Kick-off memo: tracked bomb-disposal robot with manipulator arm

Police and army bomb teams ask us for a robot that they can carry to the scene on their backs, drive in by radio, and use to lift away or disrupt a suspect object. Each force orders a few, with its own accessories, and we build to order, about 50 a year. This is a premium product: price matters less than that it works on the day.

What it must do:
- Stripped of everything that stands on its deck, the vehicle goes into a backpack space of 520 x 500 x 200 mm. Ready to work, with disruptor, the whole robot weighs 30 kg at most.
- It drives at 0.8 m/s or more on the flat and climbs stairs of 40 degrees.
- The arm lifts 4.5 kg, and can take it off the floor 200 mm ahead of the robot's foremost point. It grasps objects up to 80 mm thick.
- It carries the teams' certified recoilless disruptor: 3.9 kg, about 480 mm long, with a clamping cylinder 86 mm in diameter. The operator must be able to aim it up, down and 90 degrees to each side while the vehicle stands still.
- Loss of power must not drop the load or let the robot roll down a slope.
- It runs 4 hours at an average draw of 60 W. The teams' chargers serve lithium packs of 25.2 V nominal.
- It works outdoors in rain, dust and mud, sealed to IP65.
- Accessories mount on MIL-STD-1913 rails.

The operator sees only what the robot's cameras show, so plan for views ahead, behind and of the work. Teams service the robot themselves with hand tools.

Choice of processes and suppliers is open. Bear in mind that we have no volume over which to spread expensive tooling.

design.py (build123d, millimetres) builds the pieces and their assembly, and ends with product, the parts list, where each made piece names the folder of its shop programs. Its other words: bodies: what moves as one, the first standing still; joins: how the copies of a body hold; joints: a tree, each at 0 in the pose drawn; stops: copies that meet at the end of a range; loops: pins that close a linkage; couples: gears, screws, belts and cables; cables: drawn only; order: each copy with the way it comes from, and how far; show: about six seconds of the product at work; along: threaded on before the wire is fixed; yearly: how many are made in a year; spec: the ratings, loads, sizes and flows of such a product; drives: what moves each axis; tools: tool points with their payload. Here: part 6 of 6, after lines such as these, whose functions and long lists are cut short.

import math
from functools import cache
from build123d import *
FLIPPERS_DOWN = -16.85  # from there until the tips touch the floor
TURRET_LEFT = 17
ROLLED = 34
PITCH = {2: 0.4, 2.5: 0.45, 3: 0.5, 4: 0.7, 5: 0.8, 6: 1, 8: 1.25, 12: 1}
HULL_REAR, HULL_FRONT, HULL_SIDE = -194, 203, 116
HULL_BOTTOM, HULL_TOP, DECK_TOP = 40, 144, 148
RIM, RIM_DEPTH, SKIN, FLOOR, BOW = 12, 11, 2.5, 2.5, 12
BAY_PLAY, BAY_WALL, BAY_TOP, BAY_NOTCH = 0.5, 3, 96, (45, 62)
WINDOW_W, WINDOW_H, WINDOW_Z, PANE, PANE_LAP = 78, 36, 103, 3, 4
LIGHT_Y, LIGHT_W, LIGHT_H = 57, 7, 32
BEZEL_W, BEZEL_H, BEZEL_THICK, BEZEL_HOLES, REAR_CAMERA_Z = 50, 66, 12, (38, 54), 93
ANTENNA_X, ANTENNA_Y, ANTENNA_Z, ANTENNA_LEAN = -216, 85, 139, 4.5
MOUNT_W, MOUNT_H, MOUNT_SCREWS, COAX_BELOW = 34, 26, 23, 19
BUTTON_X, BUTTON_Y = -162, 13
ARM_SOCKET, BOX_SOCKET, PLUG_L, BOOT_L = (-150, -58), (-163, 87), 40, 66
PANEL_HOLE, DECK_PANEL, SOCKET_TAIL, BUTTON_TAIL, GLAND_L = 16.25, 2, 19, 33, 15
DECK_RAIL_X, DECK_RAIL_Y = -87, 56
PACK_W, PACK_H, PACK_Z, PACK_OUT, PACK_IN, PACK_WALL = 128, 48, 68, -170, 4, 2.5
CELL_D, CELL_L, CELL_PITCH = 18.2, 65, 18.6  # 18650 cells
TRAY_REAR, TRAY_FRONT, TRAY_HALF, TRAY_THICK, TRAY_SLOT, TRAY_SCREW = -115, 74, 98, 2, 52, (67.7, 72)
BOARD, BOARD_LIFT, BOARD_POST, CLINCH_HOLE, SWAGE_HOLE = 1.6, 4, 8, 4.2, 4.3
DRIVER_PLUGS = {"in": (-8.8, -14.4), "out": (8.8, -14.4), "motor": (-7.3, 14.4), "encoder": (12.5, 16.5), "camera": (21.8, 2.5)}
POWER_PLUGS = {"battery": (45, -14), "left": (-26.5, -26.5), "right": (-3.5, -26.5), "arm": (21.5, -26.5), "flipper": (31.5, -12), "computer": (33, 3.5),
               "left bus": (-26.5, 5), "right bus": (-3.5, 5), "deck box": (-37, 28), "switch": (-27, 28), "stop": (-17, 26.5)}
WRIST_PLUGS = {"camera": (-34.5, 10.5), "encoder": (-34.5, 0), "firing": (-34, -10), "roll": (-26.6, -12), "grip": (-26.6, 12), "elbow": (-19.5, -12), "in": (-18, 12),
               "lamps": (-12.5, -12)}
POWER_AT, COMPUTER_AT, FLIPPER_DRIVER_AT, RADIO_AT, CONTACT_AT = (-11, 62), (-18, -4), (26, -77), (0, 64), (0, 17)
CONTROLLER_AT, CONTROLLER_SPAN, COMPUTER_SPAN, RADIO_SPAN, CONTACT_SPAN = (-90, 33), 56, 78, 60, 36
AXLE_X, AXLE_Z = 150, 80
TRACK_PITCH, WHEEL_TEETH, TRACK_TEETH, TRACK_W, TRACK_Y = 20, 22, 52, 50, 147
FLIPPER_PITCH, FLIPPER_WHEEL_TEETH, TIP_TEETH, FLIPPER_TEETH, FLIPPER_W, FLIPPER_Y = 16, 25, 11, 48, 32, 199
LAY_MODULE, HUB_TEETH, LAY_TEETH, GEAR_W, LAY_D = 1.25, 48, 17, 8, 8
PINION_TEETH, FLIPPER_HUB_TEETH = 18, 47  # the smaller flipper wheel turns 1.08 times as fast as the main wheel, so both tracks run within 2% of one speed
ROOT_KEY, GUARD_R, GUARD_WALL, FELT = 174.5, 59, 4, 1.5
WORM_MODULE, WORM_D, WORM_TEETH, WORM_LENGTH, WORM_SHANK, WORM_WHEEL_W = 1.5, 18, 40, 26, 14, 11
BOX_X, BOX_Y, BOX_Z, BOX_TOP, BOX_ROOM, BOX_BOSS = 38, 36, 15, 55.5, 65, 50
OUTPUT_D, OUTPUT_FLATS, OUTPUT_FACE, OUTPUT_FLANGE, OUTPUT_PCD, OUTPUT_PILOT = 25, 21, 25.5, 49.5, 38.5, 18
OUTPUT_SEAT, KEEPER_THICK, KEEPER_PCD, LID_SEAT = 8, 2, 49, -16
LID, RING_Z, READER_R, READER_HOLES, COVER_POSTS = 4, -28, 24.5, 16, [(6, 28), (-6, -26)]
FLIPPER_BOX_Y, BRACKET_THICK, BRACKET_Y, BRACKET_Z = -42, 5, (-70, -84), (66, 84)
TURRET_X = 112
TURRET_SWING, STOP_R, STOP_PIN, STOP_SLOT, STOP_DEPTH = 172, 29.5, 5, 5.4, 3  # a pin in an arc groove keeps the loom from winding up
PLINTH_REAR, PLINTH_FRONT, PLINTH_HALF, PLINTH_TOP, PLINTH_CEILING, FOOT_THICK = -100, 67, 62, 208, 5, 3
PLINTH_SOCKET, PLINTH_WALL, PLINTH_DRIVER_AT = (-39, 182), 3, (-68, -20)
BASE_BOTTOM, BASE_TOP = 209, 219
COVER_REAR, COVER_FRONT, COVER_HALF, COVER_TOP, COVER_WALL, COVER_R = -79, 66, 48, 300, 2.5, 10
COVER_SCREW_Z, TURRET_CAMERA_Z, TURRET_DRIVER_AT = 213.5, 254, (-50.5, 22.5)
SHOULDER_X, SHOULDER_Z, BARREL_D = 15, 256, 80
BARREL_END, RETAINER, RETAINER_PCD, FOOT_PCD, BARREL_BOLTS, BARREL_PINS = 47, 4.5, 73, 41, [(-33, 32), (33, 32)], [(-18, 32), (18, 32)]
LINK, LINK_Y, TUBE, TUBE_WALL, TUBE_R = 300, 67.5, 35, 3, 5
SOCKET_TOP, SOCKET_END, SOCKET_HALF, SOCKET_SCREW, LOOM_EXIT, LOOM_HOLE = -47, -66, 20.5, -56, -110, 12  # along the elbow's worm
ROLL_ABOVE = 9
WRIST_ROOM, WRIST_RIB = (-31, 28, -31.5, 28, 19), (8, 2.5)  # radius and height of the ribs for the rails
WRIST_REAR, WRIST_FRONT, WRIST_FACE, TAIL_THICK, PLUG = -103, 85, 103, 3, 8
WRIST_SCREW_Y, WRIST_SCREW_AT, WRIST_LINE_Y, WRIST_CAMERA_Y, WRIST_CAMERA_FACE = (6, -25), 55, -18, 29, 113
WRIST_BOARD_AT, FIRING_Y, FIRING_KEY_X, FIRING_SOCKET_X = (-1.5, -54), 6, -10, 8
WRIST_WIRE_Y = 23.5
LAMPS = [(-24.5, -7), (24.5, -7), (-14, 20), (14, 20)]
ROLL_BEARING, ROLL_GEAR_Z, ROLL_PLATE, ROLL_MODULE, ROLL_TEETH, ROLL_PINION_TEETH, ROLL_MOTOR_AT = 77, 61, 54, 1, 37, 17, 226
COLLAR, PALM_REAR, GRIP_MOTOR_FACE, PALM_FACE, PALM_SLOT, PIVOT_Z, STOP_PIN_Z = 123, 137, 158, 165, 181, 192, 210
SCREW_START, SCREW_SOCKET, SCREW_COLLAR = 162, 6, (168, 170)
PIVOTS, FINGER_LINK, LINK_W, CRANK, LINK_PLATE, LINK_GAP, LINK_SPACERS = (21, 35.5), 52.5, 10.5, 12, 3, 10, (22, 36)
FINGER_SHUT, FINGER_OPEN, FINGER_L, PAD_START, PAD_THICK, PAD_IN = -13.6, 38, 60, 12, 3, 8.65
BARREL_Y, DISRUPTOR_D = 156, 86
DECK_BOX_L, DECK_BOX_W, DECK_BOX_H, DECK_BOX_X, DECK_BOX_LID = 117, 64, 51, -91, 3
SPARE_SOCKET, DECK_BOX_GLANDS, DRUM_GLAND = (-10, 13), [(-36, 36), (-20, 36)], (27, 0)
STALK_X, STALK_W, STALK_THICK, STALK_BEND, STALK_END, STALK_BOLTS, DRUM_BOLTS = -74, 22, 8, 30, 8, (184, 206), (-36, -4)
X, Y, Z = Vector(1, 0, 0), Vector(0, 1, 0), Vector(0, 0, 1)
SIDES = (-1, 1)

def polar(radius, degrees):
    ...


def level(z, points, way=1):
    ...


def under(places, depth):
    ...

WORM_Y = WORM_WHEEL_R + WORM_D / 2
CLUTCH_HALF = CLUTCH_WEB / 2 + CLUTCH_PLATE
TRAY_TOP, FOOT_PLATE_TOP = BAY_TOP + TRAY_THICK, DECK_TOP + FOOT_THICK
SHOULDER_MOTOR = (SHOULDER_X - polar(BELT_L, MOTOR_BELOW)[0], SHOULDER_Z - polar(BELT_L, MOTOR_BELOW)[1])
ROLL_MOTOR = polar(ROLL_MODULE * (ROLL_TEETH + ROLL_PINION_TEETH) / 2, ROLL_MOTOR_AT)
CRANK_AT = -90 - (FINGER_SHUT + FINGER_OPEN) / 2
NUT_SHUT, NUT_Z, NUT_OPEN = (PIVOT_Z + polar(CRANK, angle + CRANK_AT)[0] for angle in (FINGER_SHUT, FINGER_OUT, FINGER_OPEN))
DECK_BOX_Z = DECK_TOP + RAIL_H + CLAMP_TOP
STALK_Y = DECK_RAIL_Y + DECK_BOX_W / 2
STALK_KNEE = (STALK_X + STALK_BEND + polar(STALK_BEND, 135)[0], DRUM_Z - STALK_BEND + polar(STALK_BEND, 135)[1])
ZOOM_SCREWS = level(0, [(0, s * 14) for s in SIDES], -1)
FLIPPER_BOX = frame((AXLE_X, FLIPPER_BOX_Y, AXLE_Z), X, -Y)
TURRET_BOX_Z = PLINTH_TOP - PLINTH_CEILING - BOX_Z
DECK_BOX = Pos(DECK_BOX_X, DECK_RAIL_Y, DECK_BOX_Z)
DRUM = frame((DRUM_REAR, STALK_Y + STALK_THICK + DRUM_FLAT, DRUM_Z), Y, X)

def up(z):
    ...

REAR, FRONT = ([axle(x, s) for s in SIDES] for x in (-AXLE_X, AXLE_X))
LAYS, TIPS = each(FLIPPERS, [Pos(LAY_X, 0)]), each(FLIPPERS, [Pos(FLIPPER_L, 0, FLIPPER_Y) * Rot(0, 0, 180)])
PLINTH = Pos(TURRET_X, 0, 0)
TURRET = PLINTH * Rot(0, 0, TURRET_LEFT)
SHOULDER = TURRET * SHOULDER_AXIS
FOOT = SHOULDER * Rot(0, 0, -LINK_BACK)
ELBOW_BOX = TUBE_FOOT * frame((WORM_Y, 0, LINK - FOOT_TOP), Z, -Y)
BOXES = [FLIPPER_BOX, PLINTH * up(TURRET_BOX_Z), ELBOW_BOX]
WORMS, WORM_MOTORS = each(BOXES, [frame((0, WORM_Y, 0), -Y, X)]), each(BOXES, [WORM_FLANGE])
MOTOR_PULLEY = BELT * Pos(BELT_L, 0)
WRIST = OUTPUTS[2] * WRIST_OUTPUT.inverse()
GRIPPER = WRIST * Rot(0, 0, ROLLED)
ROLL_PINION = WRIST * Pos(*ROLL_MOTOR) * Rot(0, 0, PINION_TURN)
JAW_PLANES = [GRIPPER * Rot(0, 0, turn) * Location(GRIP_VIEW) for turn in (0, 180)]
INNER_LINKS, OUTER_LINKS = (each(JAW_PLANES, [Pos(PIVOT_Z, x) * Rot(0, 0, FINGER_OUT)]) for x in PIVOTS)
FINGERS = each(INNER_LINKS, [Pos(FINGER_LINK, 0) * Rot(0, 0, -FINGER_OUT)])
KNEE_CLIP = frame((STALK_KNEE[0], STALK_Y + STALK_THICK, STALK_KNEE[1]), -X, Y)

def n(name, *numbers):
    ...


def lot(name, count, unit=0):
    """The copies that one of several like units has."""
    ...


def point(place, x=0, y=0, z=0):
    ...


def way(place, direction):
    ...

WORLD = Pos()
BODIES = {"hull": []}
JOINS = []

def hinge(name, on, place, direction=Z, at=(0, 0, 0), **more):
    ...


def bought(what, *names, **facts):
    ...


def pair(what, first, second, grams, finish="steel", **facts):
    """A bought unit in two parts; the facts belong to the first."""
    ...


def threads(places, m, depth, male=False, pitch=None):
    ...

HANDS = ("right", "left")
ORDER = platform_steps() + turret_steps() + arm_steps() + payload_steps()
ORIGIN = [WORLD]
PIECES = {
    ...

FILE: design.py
    **pair("capsule slip ring 12.5 mm, 12 ways, 2 A", "Slip ring stator", "Slip ring rotor", (8, 3), "black plastic"),

    **bought("lithium-ion battery 7S3P 25.2 V 10.2 Ah, 30 A, with protection board and thermistor", "Cell pack", grams=1100, finish="blue plastic"),
    **bought("charge gauge panel with test key, 25 V", "Charge gauge", grams=6, finish="#555759 plastic"),
    **bought("polarised blade plug, 5 ways, 30 A", "Battery plug", grams=10, finish="black plastic"),
    **bought("polarised blind-mating contact block, 5 ways, 30 A, gathers 2 mm", "Contact block", grams=30, finish="black plastic", threads=threads(level(0, [(s * CONTACT_SPAN / 2, 0) for s in SIDES]), 3, 8)),
    **bought("data and video radio, 12 V 6 W, two antenna ports", "Radio", grams=110, finish="aluminium", threads=threads(level(0, [(s * RADIO_SPAN / 2, 0) for s in SIDES]), 3, 8)),
    **bought("servo controller for brushless motors, 24 V, 10 A, 30 A peak, CAN, brake output", "Track controller", grams=65, finish="aluminium"),
    **bought("embedded computer with inertial sensor, CAN, Ethernet and four video inputs, 12 V 7 W", "Computer", grams=140, finish="aluminium"),
    **bought("video server module with two Ethernet ports, 12 V 2 W", "Video module", grams=40, finish="aluminium"),
    **bought("wide-angle driving camera, 12 V 1 W", "Nose camera", grams=35, finish="#d5d7d8 plastic", threads=threads(level(0, [(s * 30, 0) for s in SIDES], -1), 3, 7)),
    **bought("sealed camera module, 9 to 30 V, 1 W", "Camera", grams=12, finish="#111316 plastic"),
    **bought("sealed bullet camera, 9 to 30 V, 0.6 W", "Wrist camera", grams=6, finish="#111316 plastic"),
    **bought("zoom block camera, 12 V 3 W", "Zoom camera", grams=160, finish="#111316 plastic", threads=threads(under(ZOOM_SCREWS, 4), 3, 7)),
    **bought("sealed LED light bar, 12 V 1 W", "Light bar", grams=5, finish="#9a9da0 plastic"),
    **bought("white LED 5 mm, 24 V 20 mA, with resistor and leads", "Lamp", grams=0.4, finish="clear"),
    **bought("panel push button 16 mm, latching, flush, 3 A", "Push button", grams=16, finish="#22303c plastic", threads=threads(ORIGIN, 16, 15, True, 1)),
    **bought("circular connector M12 A, 8 pins, panel, front mount, 30 V, 2 A", "Socket", grams=21, finish="nickel",
             threads=threads(ORIGIN, 16, 15, True, 1.5) + threads([up(4)], 12, 9)),
    **bought("moulded cable plug M12 A, 8 pins, IP67", "Plug", grams=18, finish="black plastic", threads=threads([up(4)], 12, 8.5, True)),
    **bought("hybrid circular connector M12, 2 pins of 12 A and 7 for signals, panel, front mount, 30 V", "Arm socket", grams=21, finish="nickel",
             threads=threads(ORIGIN, 16, 15, True, 1.5) + threads([up(4)], 12, 9)),
    **bought("moulded hybrid cable plug M12, 2 pins of 12 A and 7 for signals, IP67", "Arm plug", grams=18, finish="black plastic", threads=threads([up(4)], 12, 8.5, True)),
    **bought("hybrid cable plug M12 with a long boot, 2 pins of 12 A and 7 for signals, IP67", "Booted plug", grams=28, finish="black plastic", threads=threads([up(4)], 12, 8.5, True)),
    **bought("isolated firing module with arming key, shorted output and socket, CAN, 24 V, certified unit", "Firing module", grams=30, finish="black plastic",
             threads=threads([Pos(FIRING_KEY_X, FIRING_Y, -1)], 12, TAIL_THICK + 4, True)),
    **bought("dust cap M12", "Dust cap", grams=5, finish="nickel", threads=threads([up(4)], 12, 8.5, True)),
    **bought(ANTENNA := "whip antenna, 50 ohm, on an M12 x 1 stud", "Antenna base", grams=22, finish="black paint", threads=threads(ORIGIN, 12, 8, True)),
    **bought(ANTENNA, "Antenna stem", grams=30, finish="chrome"), **bought(ANTENNA, "Antenna nut", grams=10, finish="black paint"),
    **bought(ANTENNA, "Antenna whip", grams=26, finish="#3a3531 plastic"),
    **bought("recoilless water disruptor, certified unit, unloaded", "Disruptor", grams=3900, finish="stainless steel"),
}
# Every screw that goes into metal is fitted with thread lock, which also seals the tapped holes that go through; no join names it
for name, piece in PIECES.items():
    if piece.get("bought", "").startswith(("ISO", "TAPPING")):
        piece["finish"] = "black zinc flake" if name.startswith(("Sprocket", "Motor cap", "Rail", "Side rail", "Saddle", "Foot bolt")) else "stainless steel"
PIECES["Output shaft"]["threads"] = threads([up(-CLUTCH_HALF - 2)], OUTPUT_D, -LID_SEAT - CLUTCH_HALF - 2, True, 1.5)
PIECES["Lead screw"]["threads"] = threads([up(STOP_PIN_Z - 2.5)], 6, STOP_PIN_Z - 2.5 - PALM_SLOT - 1.2, True)
PIECES["Grip nut"]["threads"] = threads([up(STOP_PIN_Z - 2 - NUT_OPEN)], 6, STOP_PIN_Z + 3 - NUT_OPEN)

# The controller narrows these ranges where the links would meet or the robot would tip:
#   with the turret less than 5 degrees to the left or turned to the right, the shoulder goes back no further than -30, short of the stalk camera;
#   the centre of mass, found from the joints' angles and the shoulder's current, stays within 120 of the middle plane, which leaves a side slope of 10 degrees:
#   straight to the side, that is 4.5 kg at 450 or 1.5 kg at full reach;
#   below a tenth of the charge the flippers no longer fold back over the battery; without power, a flipper comes off by its hub cap's screw.
# The roll has no end and needs no zero: the operator steers it through the wrist camera.
# The grip closes at its motor's peak on heavy objects and more gently on light ones; the operator chooses.
JOINTS = [
    hinge("flippers", "hull", FLIPPER_BOX), hinge("flipper worm", "hull", WORMS[0]),
    *(joint for k, side in enumerate(HANDS) for joint in (
        hinge(side + " track", "hull", REAR[k] * up(TRACK_Y), Z * -SIDES[k]),
        hinge(side + " front wheel", "flippers", FRONT[k] * up(TRACK_Y), Z * -SIDES[k]),
        hinge(side + " lay shaft", "flippers", LAYS[k] * up(ROOT_KEY), Z * -SIDES[k]),
        hinge(side + " flipper wheel", "flippers", FRONT[k] * up(FLIPPER_Y), Z * -SIDES[k]),
        hinge(side + " tip wheel", "flippers", TIPS[k], Z * -SIDES[k]))),
    hinge("turret", "hull", BOXES[1], range=[s * TURRET_SWING - TURRET_LEFT for s in SIDES]), hinge("turret worm", "hull", WORMS[1]),
    hinge("shoulder", "turret", SHOULDER * up(BARREL_END - 4), range=[-60, 120], after={"flippers": FLIPPERS_DOWN}),  # the flippers prop the hull before the arm reaches out
    hinge("shoulder input", "turret", SHOULDER), hinge("shoulder motor", "turret", MOTOR_PULLEY),
    hinge("elbow", "shoulder", ELBOW_BOX, range=[-90, 90]), hinge("elbow worm", "shoulder", WORMS[2]),
    hinge("roll", "elbow", WRIST * up(WRIST_FRONT)), hinge("roll pinion", "elbow", ROLL_PINION * up(ROLL_GEAR_Z)),
    {"name": "grip", "type": "slide", "on": "roll", "moves": "grip", "at": point(GRIPPER, z=NUT_Z), "axis": way(GRIPPER, Z),
     "range": [round(NUT_SHUT - NUT_Z, 2), round(NUT_OPEN - NUT_Z, 2)]},
    hinge("lead screw", "roll", GRIPPER * up(sum(SCREW_COLLAR) / 2)),
    *(joint for k, name in enumerate(("upper", "lower")) for joint in (
        hinge(name + " crank", "roll", INNER_LINKS[k]), hinge(name + " link", "roll", OUTER_LINKS[k]), hinge(name + " finger", name + " crank", FINGERS[k]))),
]

COUPLES = [
    *({"follows": name + " worm", "drive": joint, "ratio": WORM_TEETH, "between": n("Worm", k + 1) + n("Worm wheel", k + 1)}
      for k, (name, joint) in enumerate((("flipper", "flippers"), ("turret", "turret"), ("elbow", "elbow")))),
    *(couple for k, side in enumerate(HANDS, 1) for couple in (
        {"follows": side + " front wheel", "drive": side + " track", "between": n("Front wheel", k) + n("Sprocket", k), "belt": f"Main track-{k}"},
        {"follows": side + " lay shaft", "drive": side + " front wheel", "ratio": -HUB_TEETH / LAY_TEETH, "between": n("Lay shaft", k) + n("Gear hub", k)},
        {"follows": side + " flipper wheel", "drive": side + " lay shaft", "ratio": -PINION_TEETH / FLIPPER_HUB_TEETH, "between": n("Flipper hub", k) + n("Lay pinion", k)},
        *({"follows": side + " tip wheel", "drive": side + " flipper wheel", "between": [half] + n("Flipper wheel", k), "belt": f"Flipper track-{k}"}
          for half in lot("Tip wheel", 2, k - 1)))),
    {"follows": "shoulder input", "drive": "shoulder", "ratio": -160, "between": ["Wave generator-1", "Flexspline-1"], "unit": True},
    {"follows": "shoulder motor", "drive": "shoulder input", "between": ["Motor pulley-1", "Input pulley-1"], "belt": "Shoulder belt-1"},
    {"follows": "roll pinion", "drive": "roll", "ratio": -ROLL_TEETH / ROLL_PINION_TEETH, "between": ["Roll pinion-1", "Roll gear-1"]},
    {"follows": "lead screw", "drive": "grip", "ratio": -360 / PITCH[6], "between": ["Lead screw-1", "Grip nut-1"]},
]


def cable(d, *stations):
    """A cable along corners (body, frame, x, y, z), bent at a little over three diameters."""
    spots = [Vector(point(*station[1:])) for station in stations]
    runs = [(b - a).normalized() for a, b in zip(spots, spots[1:])]
    through = [(stations[0][0], spots[0], runs[0])]
    for station, spot, before, after in zip(stations[1:], spots[1:], runs, runs[1:]):
        reach = 3.25 * d * math.tan(math.radians(before.get_angle(after)) / 2)
        through += [(station[0], spot - before * reach, before), (station[0], spot + after * reach, after)] if reach > 0.5 else [(station[0], spot, after)]
    through.append((stations[-1][0], spots[-1], runs[-1]))
    return {"d": d, "finish": "black rubber", "through": [[body, [round(v, 2) for v in spot], [round(v, 4) for v in run]] for body, spot, run in through]}


def on(body, place, *corners_passed):
    return [(body, place, *corner) for corner in corners_passed]


def in_hull(d, *corners_passed):
    return cable(d, *on("hull", WORLD, *corners_passed))


def rise(plug, top):
    return plug, (*plug[:2], top)


def drop(top, plug):
    return (*plug[:2], top), plug


def in_wrist(d, plug, height, *corners_passed):
    """Up from a plug of the wrist board, then forward."""
    x, y, z = ON_WRIST[plug]
    return cable(d, *on("elbow", WRIST, (x, y, z), (x, height, z), *corners_passed))


def to_wrist(plug, height):
    x, y, z = ON_WRIST[plug]
    return on("elbow", WRIST, (x, height, z), (x, y, z))


def arch(start, end, top):
    return *rise(start, top), *drop(top, end)


ON_TRAY, ON_FOOT, ON_BASE = (z + BOARD for z in (BAY_TOP + BOARD_POST, DECK_TOP + BOARD_POST, BASE_TOP + BOARD_LIFT))
ON_POWER = {name: (POWER_AT[0] + x, POWER_AT[1] + y, ON_TRAY) for name, (x, y) in POWER_PLUGS.items()}
ON_FLIPPER, ON_PLINTH, ON_TURRET = ({name: (at[0] + x, at[1] + y, z) for name, (x, y) in DRIVER_PLUGS.items()}
                                    for at, z in ((FLIPPER_DRIVER_AT, ON_TRAY), (PLINTH_DRIVER_AT, ON_FOOT), (TURRET_DRIVER_AT, ON_BASE)))
ON_WRIST = {name: (WRIST_BOARD_AT[0] + x, WRIST_ROOM[2] + BOARD_LIFT + BOARD, WRIST_BOARD_AT[1] + z) for name, (z, x) in WRIST_PLUGS.items()}
ON_COMPUTER, ON_CONTROLLER, AT_SOCKET, AT_BUTTON = TRAY_TOP + 26, TRAY_TOP + 20, DECK_TOP - SOCKET_TAIL + 2, DECK_TOP - BUTTON_TAIL + 3
(BOX_IN, BOX_OUT), BOX_WIRES = (DECK_BOX_X + x for x, _ in DECK_BOX_GLANDS), DECK_BOX_Z + DECK_BOX_GLANDS[0][1]
BOX_LOOP, AT_VIDEO = STALK_Y + GLAND_L + 12, DECK_RAIL_Y + 2

# Supply rails
#   25.2 V, 30 A: battery with protection board -> contact block -> XT60 on the power board, 4 mm2. All drives at their ratings take 22.5 A; the computer keeps peaks under 30 A.
#   Three 16 A relays, which the stop button and the computer's watchdog hold in, feed the drives; without them the brakes set. Each branch has its own fuse:
#     left track and right track, 15 A each (XT30, 1.5 mm2);
#     arm, 7.5 A (5.4 A rated with brake, cameras, lamps and firing module; Micro-Fit plugs of 8.5 A, M12 pins of 12 A, 0.75 mm2); flippers, 4 A.
#   12 V, 2 A: own 3 A fuse -> main switch -> converter -> computer, radio, the hull's cameras and light bars, video module, zoom camera. It outlives any drive's fuse.
#   5 V, 0.2 A: converter on each driver board and on the wrist board -> its logic, Hall sensors and encoders.
# Drives, all on one CAN bus from the computer; each motor's cable holds its phases, its Hall sensors and its brake or encoder
#   Track motors (7 A, 14 A peak, brake, encoder): a servo controller each, with a supply lead and a CAN lead from the power board.
#   Flipper motor (2 A, 2.3 A peak) and encoder: driver board 1 on the tray. A driver board gives 3.5 A, 6 A peak.
#   Turret motor (1 A, 2 A peak) and encoder: driver board 2 in the plinth, by the deck socket and the 6 mm arm cable.
#   Shoulder motor (2 A, 3.5 A peak, brake) and encoder: driver board 3 on the turret, by the loom through the turret's shaft.
#   Elbow motor (1 A, 2 A peak) and encoder, roll motor and grip motor (0.5 A): the wrist board (2.5 A peak each), by the loom through liner, link and elbow shaft;
#   the grip motor's wires pass the slip ring. The looms are threaded with their contacts crimped on, and the plugs' housings are clipped over them afterwards.
# Plugs: on each board, two plugs of one series and pin count have the same pin-out.
#   Power board: deck box PH 2, main switch XH 2, stop button Micro-Fit 2. Driver and wrist boards: encoder SH 4, camera SH 5 with its screen, firing module GH 4.
# Video
#   Nose and rear camera: straight to the computer. Turret and wrist camera: a video pair each in the arm's looms, through the boards to the computer's plug.
#   Zoom camera: video module -> Ethernet through the deck box's socket to the computer, which sends all five over the radio.
# Firing
#   The firing module in the wrist's tail hangs on the arm's supply and CAN. It fires only with its key turned, the stop button out, and an arm and a fire command.
CABLES = [
    *(in_hull(4, (6 * s, PACK_OUT + 2 * CELL_L + 19, PACK_Z), (6 * s, PACK_IN - 4, PACK_Z)) for s in SIDES),  # cells to plug
    *(in_hull(4, (22, 17, z), (TRAY_SLOT, y, z), (TRAY_SLOT, y, 132), *drop(132, (ON_POWER["battery"][0], ON_POWER["battery"][1] + 3.6 * s, ON_TRAY)))
      for s, y, z in ((-1, 20, 76), (1, 26, 68))),  # battery
    *(in_hull(5, *arch(ON_POWER[side], (-84, y, ON_CONTROLLER), 136)) for side, y in (("left", 36), ("right", -30))),  # track controllers
    *(in_hull(2, *arch(ON_POWER[side + " bus"], (-76, y, ON_CONTROLLER), 128)) for side, y in (("left", 47), ("right", -19))),
    *(in_hull(5, *arch((-103, 40 * s, ON_CONTROLLER), (-AXLE_X, 32 * s, AXLE_Z + 27.5), 136)) for s in SIDES),  # track motors
    in_hull(4, *arch(ON_POWER["computer"], (4, 8, ON_COMPUTER), 138)),  # computer
    in_hull(4, *arch(ON_POWER["flipper"], ON_FLIPPER["in"], 132)),  # flipper driver
    in_hull(3.5, *rise(ON_FLIPPER["motor"], 141), (10, FLIPPER_BOX_Y, 141), (10, FLIPPER_BOX_Y, 119), (29, FLIPPER_BOX_Y, 119)),  # flipper motor
    in_hull(2, *rise(ON_FLIPPER["encoder"], 113), (88, -76, 113), (88, -72, 92), (92, 0, 92), (AXLE_X - READER_R, 0, AXLE_Z), (AXLE_X - READER_R, -14, AXLE_Z)),
    in_hull(4.5, *rise(ON_POWER["arm"], AT_SOCKET), (-64, -10, AT_SOCKET), (-115, ARM_SOCKET[1], AT_SOCKET), (ARM_SOCKET[0] + 4, ARM_SOCKET[1], AT_SOCKET)),  # arm
    in_hull(2.5, *rise(ON_POWER["deck box"], AT_SOCKET), (-110, BOX_SOCKET[1], AT_SOCKET), (BOX_SOCKET[0] + 4, BOX_SOCKET[1], AT_SOCKET)),  # deck box
    in_hull(3, (-44, 14, ON_COMPUTER), (-44, 14, 140), (-115, 66, 140), (-140, BOX_SOCKET[1] - 10, AT_SOCKET), (BOX_SOCKET[0] + 3, BOX_SOCKET[1] - 2.5, AT_SOCKET)),  # its Ethernet
    *(in_hull(2, *rise(ON_POWER[plug], AT_BUTTON), (-118, 80, AT_BUTTON), (-125, y, AT_BUTTON), (BUTTON_X + 5, y, AT_BUTTON))
      for plug, y in (("switch", BUTTON_Y), ("stop", -BUTTON_Y))),
    in_hull(3, (12, -4, ON_COMPUTER), (12, -4, 136), (100, 4, 136), (150, 0, WINDOW_Z), (HULL_FRONT - RIM + SKIN, 0, WINDOW_Z)),  # nose camera
    *(in_hull(2, (HULL_FRONT - 1.6, 37 * s, WINDOW_Z), (HULL_FRONT - 1.6, (LIGHT_Y - 4.5) * s, WINDOW_Z)) for s in SIDES),  # light bars
    in_hull(3, (-48, -4, ON_COMPUTER), (-48, -4, 137), (-108, 0, 137), (-130, 0, REAR_CAMERA_Z), (HULL_REAR, 0, REAR_CAMERA_Z)),  # rear camera
    in_hull(3, (12, 18, ON_COMPUTER), (12, 18, 136), (TRAY_SLOT, 50, 136), (TRAY_SLOT, 50, 86), (35, 50, 86)),  # radio
    *(in_hull(3, (35, y, 86), (TRAY_SLOT, y, 86), (TRAY_SLOT, y, 139), (38, 90 * s, 139), (-100, 88 * s, 130), (-165, ANTENNA_Y * s, ANTENNA_Z - COAX_BELOW),
              (ANTENNA_X, ANTENNA_Y * s, ANTENNA_Z - COAX_BELOW), (ANTENNA_X, ANTENNA_Y * s, ANTENNA_Z - 8)) for s, y in ((-1, 72), (1, 60))),  # antennas
    in_hull(6, (*ARM_SOCKET, DECK_TOP + PLUG_L), (*ARM_SOCKET, 262), (-84, -42, PLINTH_SOCKET[1]), (TURRET_X + PLINTH_REAR - BOOT_L, *PLINTH_SOCKET)),  # arm cable
    in_hull(3, *rise((*BOX_SOCKET, DECK_TOP + PLUG_L), BOX_WIRES), (-150, BOX_LOOP, BOX_WIRES), (BOX_IN, BOX_LOOP, BOX_WIRES), (BOX_IN, AT_VIDEO, BOX_WIRES)),  # video module
    cable(2, *on("hull", DECK_BOX, (SPARE_SOCKET[0] + 4, SPARE_SOCKET[1], 34), (20, SPARE_SOCKET[1], 34), (20, 2, 34))),  # spare Ethernet socket
    cable(3, *on("hull", WORLD, (BOX_OUT, AT_VIDEO, BOX_WIRES), (BOX_OUT, BOX_LOOP, BOX_WIRES), (STALK_KNEE[0] - 8, STALK_Y + STALK_THICK + 3, 260)),
          *on("hull", KNEE_CLIP, (8, 0, 3), (8, 18, 3)), *on("hull", DRUM, (*DRUM_GLAND, -GLAND_L - 13), (*DRUM_GLAND, 14), (20, 0, 34))),  # zoom camera

    cable(4, *on("hull", PLINTH, (PLINTH_REAR + SOCKET_TAIL, *PLINTH_SOCKET), *drop(PLINTH_SOCKET[1], ON_PLINTH["out"]))),  # turret driver
    cable(3, *on("hull", PLINTH, *rise(ON_PLINTH["motor"], TURRET_BOX_Z), (ON_PLINTH["motor"][0], WORM_Y - 13.5, TURRET_BOX_Z))),  # turret motor
    cable(2, *on("hull", PLINTH, *rise(ON_PLINTH["encoder"], 165), (-40, 0, 165), (-READER_R - 5, 0, 165))),
    cable(4, *on("hull", PLINTH, *rise(ON_PLINTH["in"], 196), (-50, -50, 196), (-44, -50, 160), (0, -48, 157), (0, -30, 153.2), (0, 0, 153.2)),
          *on("turret", TURRET, (0, 0, 228), (-34, -1, 228), (-34, -1, 262), *drop(262, ON_TURRET["in"]))),  # through the turret
    cable(3.5, *on("turret", TURRET, *arch(ON_TURRET["motor"], (SHOULDER_MOTOR[0], -36, SHOULDER_MOTOR[1] + 12.5), 276))),  # shoulder motor
    cable(2, *on("turret", TURRET, *rise(ON_TURRET["encoder"], 280), (-16, -32, 280), (-16, -32, SHOULDER_Z - READER_R), (SHOULDER_X - 11, -32, SHOULDER_Z - READER_R))),
    cable(3, *on("turret", TURRET, *rise(ON_TURRET["camera"], 286), (-20, -1, 286), (52, -1, 286), (52, 0, TURRET_CAMERA_Z), (COVER_FRONT, 0, TURRET_CAMERA_Z))),
    cable(4, *on("turret", TURRET, *rise(ON_TURRET["out"], 288), (-30, -41, 286), (SHOULDER_X, -43, 286), (SHOULDER_X, -43, SHOULDER_Z)), ("shoulder", FOOT, 0, 0, LINK_Y),
          *on("shoulder", ELBOW_BOX, (LOOM_EXIT - 13, WORM_Y, 0), (LOOM_EXIT + 7, WORM_Y, -25.5), (-30, WORM_Y, -25.5), (-12, 18, -39.6), (0, 0, -39.6)),
          *on("elbow", WRIST, (6, -ROLL_ABOVE, 0)), *to_wrist("in", -4)),  # through shoulder, link and elbow

    cable(3, *on("shoulder", ELBOW_BOX, (-BOX_X - 7, WORM_Y + 5, -13), (-BOX_X - 7, WORM_Y + 5, -26), (-28, WORM_Y + 5, -27), (-6, 22, -36), (0, 3.4, -36)),
          ("elbow", ELBOW_BOX, 0, 3.4, LINK_Y - 12), *to_wrist("elbow", -6)),  # elbow motor
    cable(2, *on("shoulder", ELBOW_BOX, (-READER_R, 0, -BOX_Z - LID - 9), (-READER_R, 0, -37), (-3.4, 0, -37)), ("elbow", ELBOW_BOX, -3.4, 0, LINK_Y - 16), *to_wrist("encoder", -8)),
    in_wrist(3, "roll", -4.5, (-22, -8, -50), (*ROLL_MOTOR, -24), (*ROLL_MOTOR, ROLL_PLATE - 60)),  # roll motor
    in_wrist(3, "grip", -4.5, (2, 0, -50), (0, 0, 12), (0, 0, ROLL_PLATE - 24)),  # slip ring
    cable(3, *on("roll", GRIPPER, (0, 0, ROLL_PLATE + 15), (0, 0, GRIP_MOTOR_FACE - 52))),  # grip motor
    in_wrist(2, "camera", -8, (20, -6, -66), (16, 14, -30), (0, 21, 40), (0, 21, 57), (0, WRIST_WIRE_Y, 68), (0, WRIST_WIRE_Y, WRIST_CAMERA_FACE - 14)),  # camera
    *(in_wrist(1.5, "lamps", -4, (x, y, 20), (x, y, WRIST_FACE - 9)) for x, y in LAMPS),
    in_wrist(2, "firing", FIRING_Y - 8),  # firing module
    cable(3, *on("elbow", WRIST, (FIRING_SOCKET_X, FIRING_Y, WRIST_REAR - 8), (FIRING_SOCKET_X, FIRING_Y, WRIST_REAR - 20), (37, FIRING_Y, WRIST_REAR - 20), (37, 24, -28),
                 (37, 96, -28), (58, 128, -28), (54, BARREL_Y, -60), (52, BARREL_Y, -160), (27.5, BARREL_Y, -160))),  # firing lead, up the far side to the breech
]

product = {
    "name": "Tracked bomb-disposal robot with manipulator arm",
    "yearly": 50,
    "pieces": PIECES,
    "bodies": BODIES,
    "joins": JOINS,
    "joints": JOINTS,
    "couples": COUPLES,
    "loops": [loop for k, name in enumerate(("upper", "lower")) for loop in (
        {"between": ["grip", name + " crank"], "type": "slot", "at": point(INNER_LINKS[k], *polar(CRANK, CRANK_AT)), "axis": way(JAW_PLANES[k], Z), "along": way(JAW_PLANES[k], Y)},
        {"between": [name + " finger", name + " link"], "at": point(OUTER_LINKS[k], FINGER_LINK), "axis": way(JAW_PLANES[k], Z)})],
    "stops": [{"joint": "grip", "at": round(NUT_SHUT - NUT_Z, 2), "between": lot("Finger pad", 2)},
              {"joint": "grip", "at": round(NUT_OPEN - NUT_Z, 2), "between": ["Grip nut-1", "Palm pin-5"]},
              *({"joint": "turret", "at": s * TURRET_SWING - TURRET_LEFT, "between": ["Turret stop pin-1", "Plinth-1"]} for s in SIDES)],
    "drives": [
        *({"joint": side + " track", "by": n("Track motor", k) + n("Track motor shaft", k), "rated": 10, "peak": 20, "speed": 780, "brake": True} for k, side in enumerate(HANDS, 1)),
        {"joint": "flippers", "by": ["Flipper motor-1", "Flipper motor shaft-1"], "rated": 45, "peak": 50, "speed": 20},
        {"joint": "turret", "by": ["Arm motor-1", "Arm motor shaft-1"], "rated": 18, "peak": 36, "speed": 25},
        {"joint": "shoulder", "by": ["Shoulder motor-1", "Shoulder motor shaft-1"], "rated": 52, "peak": 90, "speed": 15, "brake": True},
        {"joint": "elbow", "by": ["Arm motor-2", "Arm motor shaft-2"], "rated": 18, "peak": 36, "speed": 20},
        {"joint": "roll", "by": ["Roll motor-1", "Roll motor shaft-1"], "rated": 4, "peak": 6, "speed": 90},
        {"joint": "grip", "by": ["Grip motor-1", "Grip motor shaft-1"], "rated": 750, "peak": 1100, "speed": 3.3}],
    "tools": [{"on": "Finger pad-1", "at": point(FINGERS[0], FINGER_L - 20, -PAD_IN), "payload_kg": 4.5}],
    "cables": CABLES,
    "order": ORDER,
    "show": [
        {"move": {"right track": -360, "left track": -360, "flippers": 35}, "seconds": 1.5},
        {"move": {"flippers": FLIPPERS_DOWN, "turret": -TURRET_LEFT, "shoulder": 30, "elbow": -10, "roll": -ROLLED, "grip": round(NUT_OPEN - NUT_Z, 2)}, "seconds": 1.5},
        {"move": {"grip": -6}, "seconds": 0.8},
        {"move": {"turret": -70, "shoulder": -10, "elbow": 15, "roll": 180}, "seconds": 1.4},
        {"move": {"flippers": 0, "turret": 0, "shoulder": 0, "elbow": 0, "grip": 0}, "seconds": 1}],
    "spec": {"grams": 23700, "volts": 25.2, "watts": 60, "ip": 65, "run_hours": 4, "use": "vehicle, outdoor"},
}
